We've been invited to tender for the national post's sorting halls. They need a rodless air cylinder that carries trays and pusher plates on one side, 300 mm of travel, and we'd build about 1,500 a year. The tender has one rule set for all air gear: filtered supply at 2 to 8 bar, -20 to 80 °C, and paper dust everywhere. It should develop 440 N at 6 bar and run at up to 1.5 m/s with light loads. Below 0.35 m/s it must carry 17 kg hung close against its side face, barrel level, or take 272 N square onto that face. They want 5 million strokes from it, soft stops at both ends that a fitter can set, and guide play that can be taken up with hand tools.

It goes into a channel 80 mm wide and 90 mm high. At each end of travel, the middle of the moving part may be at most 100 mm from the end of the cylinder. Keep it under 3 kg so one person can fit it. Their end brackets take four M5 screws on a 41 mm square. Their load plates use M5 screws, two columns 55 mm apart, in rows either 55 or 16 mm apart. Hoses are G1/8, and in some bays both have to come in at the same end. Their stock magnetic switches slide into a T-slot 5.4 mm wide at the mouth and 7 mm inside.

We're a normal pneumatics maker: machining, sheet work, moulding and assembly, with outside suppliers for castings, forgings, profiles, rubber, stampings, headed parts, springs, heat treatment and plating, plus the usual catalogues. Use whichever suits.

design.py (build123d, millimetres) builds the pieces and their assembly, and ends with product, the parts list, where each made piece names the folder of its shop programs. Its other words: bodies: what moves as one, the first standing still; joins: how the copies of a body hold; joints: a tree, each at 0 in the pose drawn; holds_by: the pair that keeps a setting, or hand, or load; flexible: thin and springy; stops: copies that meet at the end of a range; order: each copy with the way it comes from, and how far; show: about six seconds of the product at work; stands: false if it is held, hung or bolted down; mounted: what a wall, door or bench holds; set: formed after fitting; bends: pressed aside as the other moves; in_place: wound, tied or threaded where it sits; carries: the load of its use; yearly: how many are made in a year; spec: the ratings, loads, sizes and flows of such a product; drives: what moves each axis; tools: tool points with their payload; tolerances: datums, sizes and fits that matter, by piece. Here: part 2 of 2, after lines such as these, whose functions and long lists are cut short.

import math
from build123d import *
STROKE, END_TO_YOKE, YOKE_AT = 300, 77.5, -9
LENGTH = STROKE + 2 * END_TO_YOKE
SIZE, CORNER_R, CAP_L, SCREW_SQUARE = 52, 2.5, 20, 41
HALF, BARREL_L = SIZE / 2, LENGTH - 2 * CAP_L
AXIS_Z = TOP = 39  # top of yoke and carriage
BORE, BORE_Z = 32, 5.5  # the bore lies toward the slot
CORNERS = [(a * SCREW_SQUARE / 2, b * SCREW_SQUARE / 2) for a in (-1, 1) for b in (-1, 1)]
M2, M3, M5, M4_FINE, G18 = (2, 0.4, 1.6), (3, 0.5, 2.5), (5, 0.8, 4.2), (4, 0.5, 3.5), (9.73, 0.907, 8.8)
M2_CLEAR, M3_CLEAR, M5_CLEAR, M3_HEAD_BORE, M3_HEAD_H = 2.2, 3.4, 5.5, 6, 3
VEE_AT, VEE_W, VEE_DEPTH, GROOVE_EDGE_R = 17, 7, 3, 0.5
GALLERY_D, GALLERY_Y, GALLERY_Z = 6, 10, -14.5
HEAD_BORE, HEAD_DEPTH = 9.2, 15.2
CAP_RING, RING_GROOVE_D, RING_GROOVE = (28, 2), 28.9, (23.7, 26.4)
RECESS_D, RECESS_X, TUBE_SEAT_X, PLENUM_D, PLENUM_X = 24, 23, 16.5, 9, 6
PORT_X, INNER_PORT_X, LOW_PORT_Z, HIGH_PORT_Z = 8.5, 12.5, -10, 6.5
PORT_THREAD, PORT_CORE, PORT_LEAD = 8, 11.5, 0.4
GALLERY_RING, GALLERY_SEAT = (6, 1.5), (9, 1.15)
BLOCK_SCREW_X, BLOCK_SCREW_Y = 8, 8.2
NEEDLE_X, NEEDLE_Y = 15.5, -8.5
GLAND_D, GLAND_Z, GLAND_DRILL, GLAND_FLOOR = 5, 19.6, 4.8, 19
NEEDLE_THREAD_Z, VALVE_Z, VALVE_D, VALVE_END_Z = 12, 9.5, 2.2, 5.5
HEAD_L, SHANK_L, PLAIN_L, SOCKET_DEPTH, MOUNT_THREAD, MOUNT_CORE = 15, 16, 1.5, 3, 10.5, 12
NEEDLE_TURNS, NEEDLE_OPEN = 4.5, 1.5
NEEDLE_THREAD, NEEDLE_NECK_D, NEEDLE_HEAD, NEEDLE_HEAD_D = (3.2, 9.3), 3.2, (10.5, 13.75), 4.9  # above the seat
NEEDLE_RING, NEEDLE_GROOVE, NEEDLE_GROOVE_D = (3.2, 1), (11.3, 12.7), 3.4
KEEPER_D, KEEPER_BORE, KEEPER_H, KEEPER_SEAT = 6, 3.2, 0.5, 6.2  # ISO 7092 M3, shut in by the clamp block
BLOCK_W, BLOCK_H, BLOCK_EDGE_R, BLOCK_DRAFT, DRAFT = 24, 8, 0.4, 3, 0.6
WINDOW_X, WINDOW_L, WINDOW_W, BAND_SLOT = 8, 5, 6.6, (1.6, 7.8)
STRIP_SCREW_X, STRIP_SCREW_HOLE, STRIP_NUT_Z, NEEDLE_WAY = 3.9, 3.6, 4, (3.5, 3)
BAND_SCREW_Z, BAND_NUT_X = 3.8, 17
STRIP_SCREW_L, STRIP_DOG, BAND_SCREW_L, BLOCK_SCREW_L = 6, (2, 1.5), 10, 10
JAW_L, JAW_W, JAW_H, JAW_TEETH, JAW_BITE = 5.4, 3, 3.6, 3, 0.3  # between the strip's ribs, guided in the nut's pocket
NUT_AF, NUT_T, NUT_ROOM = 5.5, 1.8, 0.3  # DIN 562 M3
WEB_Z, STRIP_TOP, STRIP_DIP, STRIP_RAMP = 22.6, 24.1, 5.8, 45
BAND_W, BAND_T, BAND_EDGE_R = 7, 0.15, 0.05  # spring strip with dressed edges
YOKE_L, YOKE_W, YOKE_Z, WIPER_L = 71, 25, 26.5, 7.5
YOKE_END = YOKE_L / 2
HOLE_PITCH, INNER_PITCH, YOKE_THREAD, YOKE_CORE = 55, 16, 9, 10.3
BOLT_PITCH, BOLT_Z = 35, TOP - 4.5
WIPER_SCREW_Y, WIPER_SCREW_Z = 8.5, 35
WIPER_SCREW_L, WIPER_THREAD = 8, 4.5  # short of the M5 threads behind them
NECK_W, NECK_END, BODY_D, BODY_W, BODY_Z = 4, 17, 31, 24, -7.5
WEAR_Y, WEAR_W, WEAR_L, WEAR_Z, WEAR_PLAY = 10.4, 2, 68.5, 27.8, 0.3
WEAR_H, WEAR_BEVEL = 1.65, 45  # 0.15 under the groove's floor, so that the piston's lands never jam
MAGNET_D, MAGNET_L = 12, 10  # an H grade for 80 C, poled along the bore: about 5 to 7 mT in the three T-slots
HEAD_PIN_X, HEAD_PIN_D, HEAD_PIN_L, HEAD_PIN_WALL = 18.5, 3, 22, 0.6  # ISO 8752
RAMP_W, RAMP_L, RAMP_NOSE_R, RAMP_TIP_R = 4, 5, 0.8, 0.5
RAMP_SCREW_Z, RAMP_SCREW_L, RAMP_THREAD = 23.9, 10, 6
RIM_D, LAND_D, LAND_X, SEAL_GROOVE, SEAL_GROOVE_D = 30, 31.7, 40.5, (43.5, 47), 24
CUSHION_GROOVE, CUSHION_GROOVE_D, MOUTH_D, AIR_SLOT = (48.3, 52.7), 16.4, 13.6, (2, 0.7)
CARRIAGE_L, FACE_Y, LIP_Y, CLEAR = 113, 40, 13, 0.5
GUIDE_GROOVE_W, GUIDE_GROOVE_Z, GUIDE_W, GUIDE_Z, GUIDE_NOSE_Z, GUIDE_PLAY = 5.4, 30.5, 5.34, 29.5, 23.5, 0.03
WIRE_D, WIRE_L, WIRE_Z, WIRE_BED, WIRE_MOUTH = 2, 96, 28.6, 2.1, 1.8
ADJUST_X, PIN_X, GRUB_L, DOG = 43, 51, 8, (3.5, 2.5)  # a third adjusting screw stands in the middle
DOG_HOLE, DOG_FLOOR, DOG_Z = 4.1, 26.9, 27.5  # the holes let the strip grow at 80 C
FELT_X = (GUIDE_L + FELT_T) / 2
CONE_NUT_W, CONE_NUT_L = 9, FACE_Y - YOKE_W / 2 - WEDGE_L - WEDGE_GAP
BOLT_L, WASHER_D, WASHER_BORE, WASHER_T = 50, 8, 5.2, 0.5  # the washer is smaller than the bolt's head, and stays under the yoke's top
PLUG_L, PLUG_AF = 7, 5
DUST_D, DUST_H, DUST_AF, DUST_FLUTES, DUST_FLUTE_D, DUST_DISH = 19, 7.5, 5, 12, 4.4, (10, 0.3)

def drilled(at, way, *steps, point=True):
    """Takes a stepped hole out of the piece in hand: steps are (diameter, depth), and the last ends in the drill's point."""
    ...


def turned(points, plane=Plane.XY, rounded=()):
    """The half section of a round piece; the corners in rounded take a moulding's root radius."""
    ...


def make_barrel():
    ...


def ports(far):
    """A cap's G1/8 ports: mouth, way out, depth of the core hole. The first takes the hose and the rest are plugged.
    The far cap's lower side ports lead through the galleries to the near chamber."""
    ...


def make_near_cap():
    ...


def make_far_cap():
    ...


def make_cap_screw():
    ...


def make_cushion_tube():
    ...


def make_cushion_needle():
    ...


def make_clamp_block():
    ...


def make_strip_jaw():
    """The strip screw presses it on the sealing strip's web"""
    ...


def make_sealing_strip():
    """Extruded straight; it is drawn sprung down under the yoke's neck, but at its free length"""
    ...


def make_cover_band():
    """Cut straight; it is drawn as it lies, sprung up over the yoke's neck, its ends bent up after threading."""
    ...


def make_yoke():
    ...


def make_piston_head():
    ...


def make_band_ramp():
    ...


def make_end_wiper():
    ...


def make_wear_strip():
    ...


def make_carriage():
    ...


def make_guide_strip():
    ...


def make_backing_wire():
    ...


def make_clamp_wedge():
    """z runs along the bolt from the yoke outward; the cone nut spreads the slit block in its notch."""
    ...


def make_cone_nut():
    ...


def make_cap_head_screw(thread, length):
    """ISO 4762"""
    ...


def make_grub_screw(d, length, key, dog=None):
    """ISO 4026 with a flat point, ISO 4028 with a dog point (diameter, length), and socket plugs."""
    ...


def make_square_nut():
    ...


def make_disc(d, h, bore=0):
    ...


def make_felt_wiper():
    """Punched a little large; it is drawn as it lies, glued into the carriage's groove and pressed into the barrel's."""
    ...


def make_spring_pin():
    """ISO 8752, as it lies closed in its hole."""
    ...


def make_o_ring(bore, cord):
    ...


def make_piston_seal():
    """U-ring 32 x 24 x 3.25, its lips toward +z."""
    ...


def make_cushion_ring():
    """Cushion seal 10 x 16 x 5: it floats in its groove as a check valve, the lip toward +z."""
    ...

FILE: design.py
def make_transport_plug():
    with BuildPart() as plug:
        with BuildSketch():
            Circle(DUST_D / 2)
            with PolarLocations(DUST_D / 2 + DUST_FLUTE_D / 2 - 0.55, DUST_FLUTES):
                Circle(DUST_FLUTE_D / 2, mode=Mode.SUBTRACT)
        extrude(amount=DUST_H)
        revolve(turned([(0, 0), (0, -PLUG_L), (G18[0] / 2 - 0.6, -PLUG_L), (G18[0] / 2, 0.6 - PLUG_L), (G18[0] / 2, 0)], Plane.XZ), Axis.Z)
        with BuildSketch(Plane.XY.offset(DUST_H)):
            RegularPolygon(DUST_AF / 2, 6, major_radius=False)
        extrude(amount=-DUST_H, mode=Mode.SUBTRACT)
        drilled((0, 0, DUST_H), (0, 0, -1), DUST_DISH, point=False)
    return plug.part


def facing(at, way):
    """A place whose z points that way."""
    return Plane(origin=at, z_dir=way, x_dir=(0, 1, 0) if way[0] else (1, 0, 0)).location


MIDDLE = Location((0, 0, AXIS_Z))
CAPS = [MIDDLE * Location((-LENGTH / 2, 0, 0)), MIDDLE * Location((LENGTH / 2, 0, 0), (0, 0, 180))]
BLOCKS = [cap * Location((0, 0, HALF)) for cap in CAPS]
YOKE = MIDDLE * Location((YOKE_AT, 0, 0))
ENDS = [YOKE * Location((0, 0, 0), (0, 0, 180)), YOKE]
LIPS = [YOKE * Location((0, -VEE_AT, 0)), YOKE * Location((0, -VEE_AT, 0), (180, 0, 0))]
NEEDLES = [cap * Location((NEEDLE_X, NEEDLE_Y, VALVE_Z + NEEDLE_OPEN * M4_FINE[1])) for cap in CAPS]
PORTS = [[cap * facing(mouth, way) for mouth, way, _ in ports(far)] for cap, far in zip(CAPS, (False, True))]
BOLTS = [YOKE * facing((x, 0, BOLT_Z), (0, -1, 0)) for x in (-BOLT_PITCH / 2, BOLT_PITCH / 2)]
X = (1, 0, 0)

if __name__ == "__main__":
    cap_screw, tube, needle, block = make_cap_screw(), make_cushion_tube(), make_cushion_needle(), make_clamp_block()
    head, ramp, wiper, wear = make_piston_head(), make_band_ramp(), make_end_wiper(), make_wear_strip()
    guide, wire, wedge, cone_nut = make_guide_strip(), make_backing_wire(), make_clamp_wedge(), make_cone_nut()
    block_screw, wiper_screw = make_cap_head_screw(M3, BLOCK_SCREW_L), make_cap_head_screw(M3, WIPER_SCREW_L)
    bolt, nut = make_cap_head_screw(M5, BOLT_L), make_square_nut()
    blank, dust = make_grub_screw(G18[0], PLUG_L, PLUG_AF), make_transport_plug()
    assembly = Compound(children=[
        MIDDLE * make_barrel(),  # Barrel-1
        CAPS[0] * make_near_cap(),  # Near cap-1
        CAPS[1] * make_far_cap(),  # Far cap-1
        *[cap * facing((HEAD_DEPTH, y, z), (-1, 0, 0)) * cap_screw for cap in CAPS for y, z in CORNERS],  # Cap screw
        *[cap * facing((TUBE_SEAT_X, 0, BORE_Z), X) * tube for cap in CAPS],  # Cushion tube
        *[place * needle for place in NEEDLES],  # Cushion needle
        *[place * Location((0, 0, sum(NEEDLE_GROOVE) / 2)) * make_o_ring(*NEEDLE_RING) for place in NEEDLES],  # Needle O-ring
        *[cap * Location((NEEDLE_X, NEEDLE_Y, HALF - KEEPER_H)) * make_disc(KEEPER_D, KEEPER_H, KEEPER_BORE) for cap in CAPS],  # Needle ring
        *[cap * facing((sum(RING_GROOVE) / 2, 0, BORE_Z), X) * make_o_ring(*CAP_RING) for cap in CAPS],  # Cap O-ring
        *[cap * facing((CAP_L - GALLERY_SEAT[1] / 2, y, GALLERY_Z), X) * make_o_ring(*GALLERY_RING) for cap in CAPS for y in (-GALLERY_Y, GALLERY_Y)],  # Gallery O-ring
        *[place * blank for cap in PORTS for place in cap[1:]],  # Blanking plug
        *[cap[0] * dust for cap in PORTS],  # Transport plug
        MIDDLE * make_sealing_strip(),  # Sealing strip-1
        MIDDLE * make_cover_band(),  # Cover band-1
        *[place * block for place in BLOCKS],  # Clamp block
        *[place * Location((BLOCK_SCREW_X, y, BLOCK_H - M3_HEAD_H)) * block_screw for place in BLOCKS for y in (-BLOCK_SCREW_Y, BLOCK_SCREW_Y)],  # Block screw
        *[place * Location((STRIP_SCREW_X, 0, STRIP_NUT_Z - NUT_T)) * nut for place in BLOCKS],  # Square nut
        *[place * facing((BAND_NUT_X - NUT_T, 0, BAND_SCREW_Z), X) * nut for place in BLOCKS],  # Square nut
        *[cap * Location((STRIP_SCREW_X, 0, WEB_Z), (90, 0, 0)) * make_strip_jaw() for cap in CAPS],  # Strip jaw
        *[cap * Location((STRIP_SCREW_X, 0, WEB_Z + JAW_H + STRIP_SCREW_L)) * make_grub_screw(M3[0], STRIP_SCREW_L, 1.5, STRIP_DOG) for cap in CAPS],  # Strip screw
        *[place * facing((WINDOW_X + BAND_T + BAND_SCREW_L, 0, BAND_SCREW_Z), X) * make_grub_screw(M3[0], BAND_SCREW_L, 1.5) for place in BLOCKS],  # Band screw
        YOKE * make_yoke(),  # Yoke-1
        *[end * Location((0, 0, BORE_Z)) * head for end in ENDS],  # Piston head
        *[end * facing((SEAL_GROOVE[0], 0, BORE_Z), X) * make_piston_seal() for end in ENDS],  # Piston seal
        *[end * facing((CUSHION_GROOVE[0], 0, BORE_Z), X) * make_cushion_ring() for end in ENDS],  # Cushion ring
        YOKE * facing((-MAGNET_L / 2, 0, BORE_Z), X) * make_disc(MAGNET_D, MAGNET_L),  # Magnet-1
        *[end * facing((HEAD_PIN_X, -HEAD_PIN_L / 2, BORE_Z), (0, 1, 0)) * make_spring_pin() for end in ENDS],  # Head pin
        *[end * ramp for end in ENDS],  # Band ramp
        *[end * facing((NECK_END + RAMP_L, 0, RAMP_SCREW_Z), X) * make_cap_head_screw(M2, RAMP_SCREW_L) for end in ENDS],  # Ramp screw
        *[end * Location((0, WEAR_Y, HALF + GUIDE_PLAY + WEAR_H / 2)) * wear for end in ENDS],  # Wear strip
        *[end * Location((YOKE_END, 0, 0)) * wiper for end in ENDS],  # End wiper
        *[end * facing((YOKE_END + WIPER_L - M3_HEAD_H, y, WIPER_SCREW_Z), X) * wiper_screw for end in ENDS for y in (-WIPER_SCREW_Y, WIPER_SCREW_Y)],  # Wiper screw
        YOKE * make_carriage(),  # Carriage-1
        *[lip * guide for lip in LIPS],  # Guide strip
        *[lip * Location((0, 0, WIRE_Z)) * wire for lip in LIPS],  # Backing wire
        *[lip * Location((x, 0, 0)) * make_felt_wiper() for lip in LIPS for x in (-FELT_X, FELT_X)],  # Felt wiper
        *[lip * Location((x, 0, WIRE_Z + WIRE_D / 2 + GRUB_L)) * make_grub_screw(M5[0], GRUB_L, 2.5) for lip in LIPS for x in (-ADJUST_X, 0, ADJUST_X)],  # Adjusting screw
        *[lip * Location((x, 0, DOG_Z + GRUB_L)) * make_grub_screw(M5[0], GRUB_L, 2.5, DOG) for lip in LIPS for x in (-PIN_X, PIN_X)],  # Pinning screw
        *[place * Location((0, 0, YOKE_W / 2)) * wedge for place in BOLTS],  # Clamp wedge
        *[place * Location((0, 0, FACE_Y - CONE_NUT_L)) * cone_nut for place in BOLTS],  # Cone nut
        *[place * facing((0, 0, -YOKE_W / 2), (0, 0, -1)) * make_disc(WASHER_D, WASHER_T, WASHER_BORE) for place in BOLTS],  # Wave washer
        *[place * facing((0, 0, -YOKE_W / 2 - WASHER_T), (0, 0, -1)) * bolt for place in BOLTS],  # Carriage bolt
    ])


def copies(name, *numbers):
    return [f"{name}-{n}" for n in numbers or (1, 2)]


def thread(male, size, start, end):
    return {"male": male, "d": size[0], "pitch": size[1], "from": start, "to": end}


def put(names, way, travel):
    return {"put": [names] if isinstance(names, str) else names, "from": way, "travel": travel}


def cap_steps(n, cap, inward):
    needle = {"group": f"needle {n}", "steps": [{"put": [f"Cushion needle-{n}"]}, put(f"Needle O-ring-{n}", [0, 0, 1], 8)]}
    first = 1 if n == 1 else len(PORTS[0])
    plugs = [put(f"Blanking plug-{k}", [0, inward * y, z], 10) for k, (_, (_, y, z), _) in enumerate(ports(far=n == 2)[1:], first)]
    return [{"put": [cap]}, put(f"Cushion tube-{n}", [inward, 0, 0], 15), needle, put(f"@needle {n}", [0, 0, 1], 22),
            put(f"Cap O-ring-{n}", [inward, 0, 0], 30), put(copies("Gallery O-ring", 2 * n - 1, 2 * n), [inward, 0, 0], 10), *plugs]


def piston_steps(n, out):
    magnet = [put("Magnet-1", [out, 0, 0], YOKE_END + MAGNET_L)] if n == 2 else []
    return [put(f"Band ramp-{n}", [out, 0, 0], 25), put(f"Ramp screw-{n}", [out, 0, 0], 28), *magnet,
            put(f"@head {n}", [out, 0, 0], YOKE_END), put(f"Head pin-{n}", [0, out, 0], BODY_W)]


def at_both_ends(steps):
    """The steps for the near end (1, outward -x), then those for the far end."""
    return [step for n, out in ((1, -1), (2, 1)) for step in steps(n, out)]


TRAVEL = [-STROKE / 2 - YOKE_AT, STROKE / 2 - YOKE_AT]
NEEDLE_RANGE = [-360 * NEEDLE_OPEN, 360 * (NEEDLE_TURNS - NEEDLE_OPEN)]
ANODISED, STEEL = "aluminium", "zinc steel"
FOUR = (1, 2, 3, 4)

product = {
    "name": "Rodless pneumatic band cylinder 32 x 300, short form, with side slide guide",
    "yearly": 1500,
    "pieces": {
        "Barrel": {"folder": "barrel", "material": "aluminium 6063-T6", "finish": ANODISED},
        "Near cap": {"folder": "near_cap", "material": "aluminium 6061-T6", "finish": ANODISED,
                     "threads": [thread(False, M4_FINE, [NEEDLE_X, NEEDLE_Y, GLAND_FLOOR], [NEEDLE_X, NEEDLE_Y, NEEDLE_THREAD_Z])]},
        "Far cap": {"folder": "far_cap", "material": "aluminium 6061-T6", "finish": ANODISED,
                    "threads": [thread(False, M4_FINE, [NEEDLE_X, NEEDLE_Y, GLAND_FLOOR], [NEEDLE_X, NEEDLE_Y, NEEDLE_THREAD_Z])]},
        "Cap screw": {"folder": "cap_screw", "material": "bolt steel 23MnB4", "finish": STEEL, "threads": [thread(True, M5, [0, 0, -PLAIN_L], [0, 0, -SHANK_L])]},
        "Cushion tube": {"folder": "cushion_tube", "material": "aluminium 6061-T6", "finish": "aluminium"},
        "Cushion needle": {"folder": "cushion_needle", "material": "stainless steel 303", "finish": "stainless steel",
                           "threads": [thread(True, M4_FINE, [0, 0, NEEDLE_THREAD[1]], [0, 0, NEEDLE_THREAD[0]])]},
        "Clamp block": {"folder": "clamp_block", "material": "acetal (POM)", "finish": "#76736f plastic"},
        # Polyurethane of 64 Shore D. Its beads hold it in the slot even when heat has used up its stretch.
        "Sealing strip": {"folder": "sealing_strip", "material": "TPU", "finish": "black plastic", "flexible": True, "set": True},
        "Strip jaw": {"folder": "strip_jaw", "material": "mild steel S235", "finish": "blackened steel"},
        # Only the band's ends are set, once it is through the yoke; its hump is elastic and travels with the yoke
        "Cover band": {"folder": "cover_band", "material": "stainless spring steel 301", "finish": "stainless steel", "flexible": True, "set": True},
        "Yoke": {"folder": "yoke", "material": "aluminium 6061-T6", "finish": ANODISED},
        "Piston head": {"folder": "piston_head", "material": "acetal (POM)", "finish": "white plastic"},
        "Band ramp": {"folder": "band_ramp", "material": "acetal (POM)", "finish": "white plastic"},
        "End wiper": {"folder": "end_wiper", "material": "acetal (POM)", "finish": "#949494 plastic"},
        "Wear strip": {"folder": "wear_strip", "material": "acetal (POM)", "finish": "black plastic"},
        "Carriage": {"folder": "carriage", "material": "aluminium 6063-T6", "finish": ANODISED},
        "Guide strip": {"folder": "guide_strip", "material": "acetal (POM)", "finish": "#76736f plastic"},
        "Backing wire": {"folder": "backing_wire", "material": "stainless spring steel 301", "finish": "stainless steel"},
        # Tightened, each wedge is spread and grips both flanks of its notch; it is drawn at its made width
        "Clamp wedge": {"folder": "clamp_wedge", "material": "aluminium 6061-T6", "finish": ANODISED},
        "Cone nut": {"folder": "cone_nut", "material": "free-cutting steel 11SMnPb30", "finish": STEEL},
        "Needle O-ring": {"bought": "ORING 3.2x1", "material": "rubber NBR"},
        "Cap O-ring": {"bought": "ORING 28x2", "material": "rubber NBR"},
        "Gallery O-ring": {"bought": "ORING 6x1.5", "material": "rubber NBR"},
        "Piston seal": {"bought": "pneumatic piston lip seal 32 x 24 x 3.25, polyurethane", "material": "TPU", "finish": "#d9b44a rubber", "grams": 1.1},
        "Cushion ring": {"bought": "cushion seal 10 x 16 x 5, NBR", "material": "rubber NBR", "finish": "black rubber", "grams": 0.5},
        "Needle ring": {"bought": "washer ISO 7092 M3, A2", "material": "stainless steel 304", "finish": "stainless steel", "grams": 0.08},
        "Magnet": {"bought": "MAGNET 12x10"},
        "Felt wiper": {"bought": "wool felt wiper with 90 degree nose, punched from 1.5 mm sheet", "material": "wool felt", "finish": "#b9b3a6 rubber", "grams": 0.02},
        "Head pin": {"bought": "spring pin ISO 8752 3 x 22", "material": "spring steel", "finish": "blackened steel", "grams": 0.75},
        "Blanking plug": {"bought": "socket blanking plug G1/8 with thread sealant, nickel-plated", "material": "brass", "finish": "nickel", "grams": 3.5,
                          "threads": [thread(True, G18, [0, 0, 0], [0, 0, -PLUG_L])]},
        # The transport plugs come out when the hoses are connected.
        "Transport plug": {"bought": "threaded protection plug G1/8, fluted head", "material": "HDPE", "finish": "black plastic", "grams": 2,
                           "threads": [thread(True, G18, [0, 0, 0], [0, 0, -PLUG_L])]},
        # Every screw from here on goes in with medium thread lock.
        "Block screw": {"bought": "ISO4762 M3x10", "finish": STEEL},
        "Wiper screw": {"bought": "ISO4762 M3x8", "finish": STEEL},
        "Ramp screw": {"bought": "ISO4762 M2x10", "finish": STEEL},
        "Square nut": {"bought": "square nut DIN 562 M3", "material": "steel", "finish": STEEL, "grams": 0.3, "threads": [thread(False, M3, [0, 0, 0], [0, 0, NUT_T])]},
        "Strip screw": {"bought": "dog-point set screw ISO 4028 M3 x 6", "material": "steel", "finish": "blackened steel", "grams": 0.2,
                        "threads": [thread(True, M3, [0, 0, 0], [0, 0, STRIP_DOG[1] - STRIP_SCREW_L])]},
        "Band screw": {"bought": "ISO4026 M3x10", "finish": "blackened steel"},
        "Adjusting screw": {"bought": "ISO4026 M5x8", "finish": STEEL},
        "Pinning screw": {"bought": "dog-point set screw ISO 4028 M5 x 8, thread lock", "material": "steel", "finish": "blackened steel", "grams": 0.8,
                          "threads": [thread(True, M5, [0, 0, 0], [0, 0, DOG[1] - GRUB_L])]},
        "Wave washer": {"bought": "wave washer 5.2 x 8 for M5 cap screws", "material": "spring steel", "finish": "blackened steel", "grams": 0.1},
        "Carriage bolt": {"bought": "ISO4762 M5x50", "finish": STEEL},
    },
    "bodies": {
        "frame": ["Barrel-1"],
        "slide": ["Yoke-1", "Carriage-1", "Magnet-1",
                  *[c for name in ("Piston head", "Piston seal", "Cushion ring", "Head pin", "Band ramp", "Ramp screw", "Wear strip", "End wiper",
                                   "Guide strip", "Backing wire", "Clamp wedge", "Cone nut", "Wave washer", "Carriage bolt") for c in copies(name)],
                  *[c for name in ("Wiper screw", "Felt wiper", "Pinning screw") for c in copies(name, *FOUR)], *copies("Adjusting screw", *range(1, 7))],
        "near needle": ["Cushion needle-1", "Needle O-ring-1"],
        "far needle": ["Cushion needle-2", "Needle O-ring-2"],
    },
    # The tubes are bonded with retaining compound, which seals them too; only the cushion rings' drag pulls on them.
    "joins": [["Cushion tube-1", "Near cap-1", "glue"], ["Cushion tube-2", "Far cap-1", "glue"], *[[pin, "Yoke-1", "press"] for pin in copies("Head pin")],
              *[[felt, "Carriage-1", "glue"] for felt in copies("Felt wiper", *FOUR)]],
    "joints": [
        {"name": "stroke", "type": "slide", "on": "frame", "moves": "slide", "at": [YOKE_AT, 0, AXIS_Z + BORE_Z], "axis": [1, 0, 0], "range": TRAVEL},
        *[{"name": f"{end} cushion", "type": "screw", "on": "frame", "moves": f"{end} needle", "at": list(place.position), "axis": [0, 0, 1], "pitch": M4_FINE[1],
           "range": NEEDLE_RANGE, "holds_by": [f"Needle O-ring-{n}", f"{end.capitalize()} cap-1"]} for n, end, place in zip((1, 2), ("near", "far"), NEEDLES)],
    ],
    "stops": [
        {"joint": "stroke", "at": TRAVEL[0], "between": ["Piston head-1", "Near cap-1"]},
        {"joint": "stroke", "at": TRAVEL[1], "between": ["Piston head-2", "Far cap-1"]},
        *[stop for n, end in ((1, "near"), (2, "far")) for stop in (
            {"joint": f"{end} cushion", "at": NEEDLE_RANGE[0], "between": [f"Cushion needle-{n}", f"{end.capitalize()} cap-1"]},
            {"joint": f"{end} cushion", "at": NEEDLE_RANGE[1], "between": [f"Cushion needle-{n}", f"Needle ring-{n}"]})],
    ],
    "bends": [*[["Sealing strip-1", c] for c in ("Yoke-1", *copies("Band ramp"), *copies("Piston head"), *copies("Piston seal"))],
              *[["Cover band-1", c] for c in ("Yoke-1", *copies("Band ramp"), *copies("End wiper"))]],
    # 804 mm2 of piston, less friction: 440 N at 6 bar, 590 N at 8 bar. Valves and the stop circuit are the host machine's; there are no cables.
    # The top speed is for light loads: the full payload is rated below 350 mm/s
    "drives": [{"joint": "stroke", "by": ["Barrel-1", "Piston head-1"], "rated": 440, "peak": 590, "speed": 1500}],
    "tools": [{"on": "Carriage-1", "at": [YOKE_AT, -FACE_Y, AXIS_Z], "payload_kg": 17}],
    "carries": [{"on": ["Carriage-1"], "newtons": 170}],
    "order": [
        {"group": "near end", "steps": cap_steps(1, "Near cap-1", 1)},
        {"group": "far end", "steps": cap_steps(2, "Far cap-1", -1)},
        *at_both_ends(lambda n, out: [{"group": f"head {n}", "steps": [
            {"put": [f"Piston head-{n}"]}, put(f"Piston seal-{n}", [out, 0, 0], 14), put(f"Cushion ring-{n}", [out, 0, 0], 10)]}]),
        {"group": "piston", "steps": [{"put": ["Yoke-1"]}, *at_both_ends(piston_steps), {"put": ["Sealing strip-1"], "in_place": "threaded"}]},
        # The carriage lies on its face while its strips go in and are pinned; they lie 1 back in their grooves until the adjusting screws follow.
        {"group": "carriage", "steps": [{"put": ["Carriage-1"]}, *[step for n, way in ((1, 1), (2, -1)) for step in (
            {"group": f"guide {n}", "steps": [{"put": [f"Guide strip-{n}"]}, put(f"Backing wire-{n}", [1, 0, 0], CARRIAGE_L)]},
            put(f"@guide {n}", [0, 0, -way], 8), put(copies("Pinning screw", 2 * n - 1, 2 * n), [0, 0, way], 15),
            put(f"Felt wiper-{2 * n - 1}", [-1, 0, 0], 5), put(f"Felt wiper-{2 * n}", [1, 0, 0], 5))]]},
        # Bore, slot, both bands and the guide grooves are greased.
        {"put": ["Barrel-1"]},
        put("@piston", [-1, 0, 0], LENGTH),
        put("@carriage", [1, 0, 0], BARREL_L / 2 + CARRIAGE_L),
        *at_both_ends(lambda n, out: [put("@near end" if n == 1 else "@far end", [out, 0, 0], 40), put(copies("Cap screw", *range(4 * n - 3, 4 * n + 1)), [out, 0, 0], 35)]),
        {"put": ["Cover band-1"], "in_place": "threaded"},
        *at_both_ends(lambda n, out: [
            {"group": f"block {n}", "steps": [{"put": [f"Clamp block-{n}"]}, put(copies("Square nut", n, n + 2), [0, 0, -1], 10)]},
            put([f"Needle ring-{n}", f"Strip jaw-{n}"], [0, 0, 1], 6), put(f"@block {n}", [0, 0, 1], 16), put(copies("Block screw", 2 * n - 1, 2 * n), [0, 0, 1], 15)]),
        # The second strip screw is tightened while the hook, which lies beside the jaw and out of the cap's channel, pulls the strip flush; the band screws then draw the cover band taut.
        *at_both_ends(lambda n, out: [put(f"Strip screw-{n}", [0, 0, 1], 12), put(f"Band screw-{n}", [-out, 0, 0], 15)]),
        put(copies("Wear strip"), [1, 0, 0], YOKE_L + 5),
        *at_both_ends(lambda n, out: [put(f"End wiper-{n}", [out, 0, 0], 10), put(copies("Wiper screw", 2 * n - 1, 2 * n), [out, 0, 0], 15)]),
        put(copies("Adjusting screw", 1, 2, 3), [0, 0, 1], 15), put(copies("Adjusting screw", 4, 5, 6), [0, 0, -1], 15),
        put(copies("Clamp wedge"), [0, -1, 0], 30), put(copies("Cone nut"), [0, -1, 0], 20),
        put(copies("Wave washer"), [0, 1, 0], 5), put(copies("Carriage bolt"), [0, 1, 0], BOLT_L + 5),
        put(copies("Transport plug"), [0, -1, 0], 10),
    ],
    "show": [{"move": {"stroke": TRAVEL[1]}, "seconds": 1.2}, {"move": {"stroke": TRAVEL[0]}, "seconds": 1.6},
             {"move": {"stroke": TRAVEL[1]}, "seconds": 1.6}, {"move": {"stroke": 0}, "seconds": 1.2}],
    "tolerances": {"Barrel": {"general": "ISO 2768-mK", "features": [{"at": [0, 0, BORE_Z], "d": BORE, "size": "H11"}]}},
    "stands": False,
    "mounted": ["Near cap-1", "Far cap-1"],
    "spec": {
        "size": [LENGTH, None, 2 * TOP], "grams": 2460, "celsius": [-20, 80],
        "mates": [["Near cap-1", "G1/8"], ["Far cap-1", "G1/8"], ["Cap screw-1", "M5"], ["Carriage-1", "M5"], ["Carriage-1", f"holes {HOLE_PITCH}"]],
        "work": [{"drive": "stroke", "by": "fluid", "out": "stroke", "travel": STROKE, "newtons": 440, "rated": 483}],
        "loads": [{"in": "Barrel-1", "bar": 8}, {"on": "Carriage-1", "newtons": 272, "way": [0, 1, 0], "at": [YOKE_AT, -FACE_Y, AXIS_Z]},
                  {"on": "Carriage-1", "newtons": 170, "way": [0, 0, -1], "at": [YOKE_AT, -FACE_Y, AXIS_Z]}],
        "flows": [{"of": "air", "bar": 8, "in": [PORT_X - LENGTH / 2, PORT_THREAD + 1 - HALF, AXIS_Z + LOW_PORT_Z], "out": [-STROKE / 2, 0, AXIS_Z + BORE_Z], "bore": 5},
                  {"of": "air", "bar": 8, "in": [LENGTH / 2 - PORT_X, PORT_THREAD + 1 - HALF, AXIS_Z + HIGH_PORT_Z], "out": [STROKE / 2, 0, AXIS_Z + BORE_Z], "bore": 5},
                  # Feed from one end: the far cap's plugged lower ports lead through the galleries to the near chamber.
                  {"of": "air", "bar": 8, "in": [LENGTH / 2 - INNER_PORT_X, PORT_THREAD + 1 - HALF, AXIS_Z + LOW_PORT_Z], "out": [-STROKE / 2, 0, AXIS_Z + BORE_Z], "bore": 4}],
    },
}
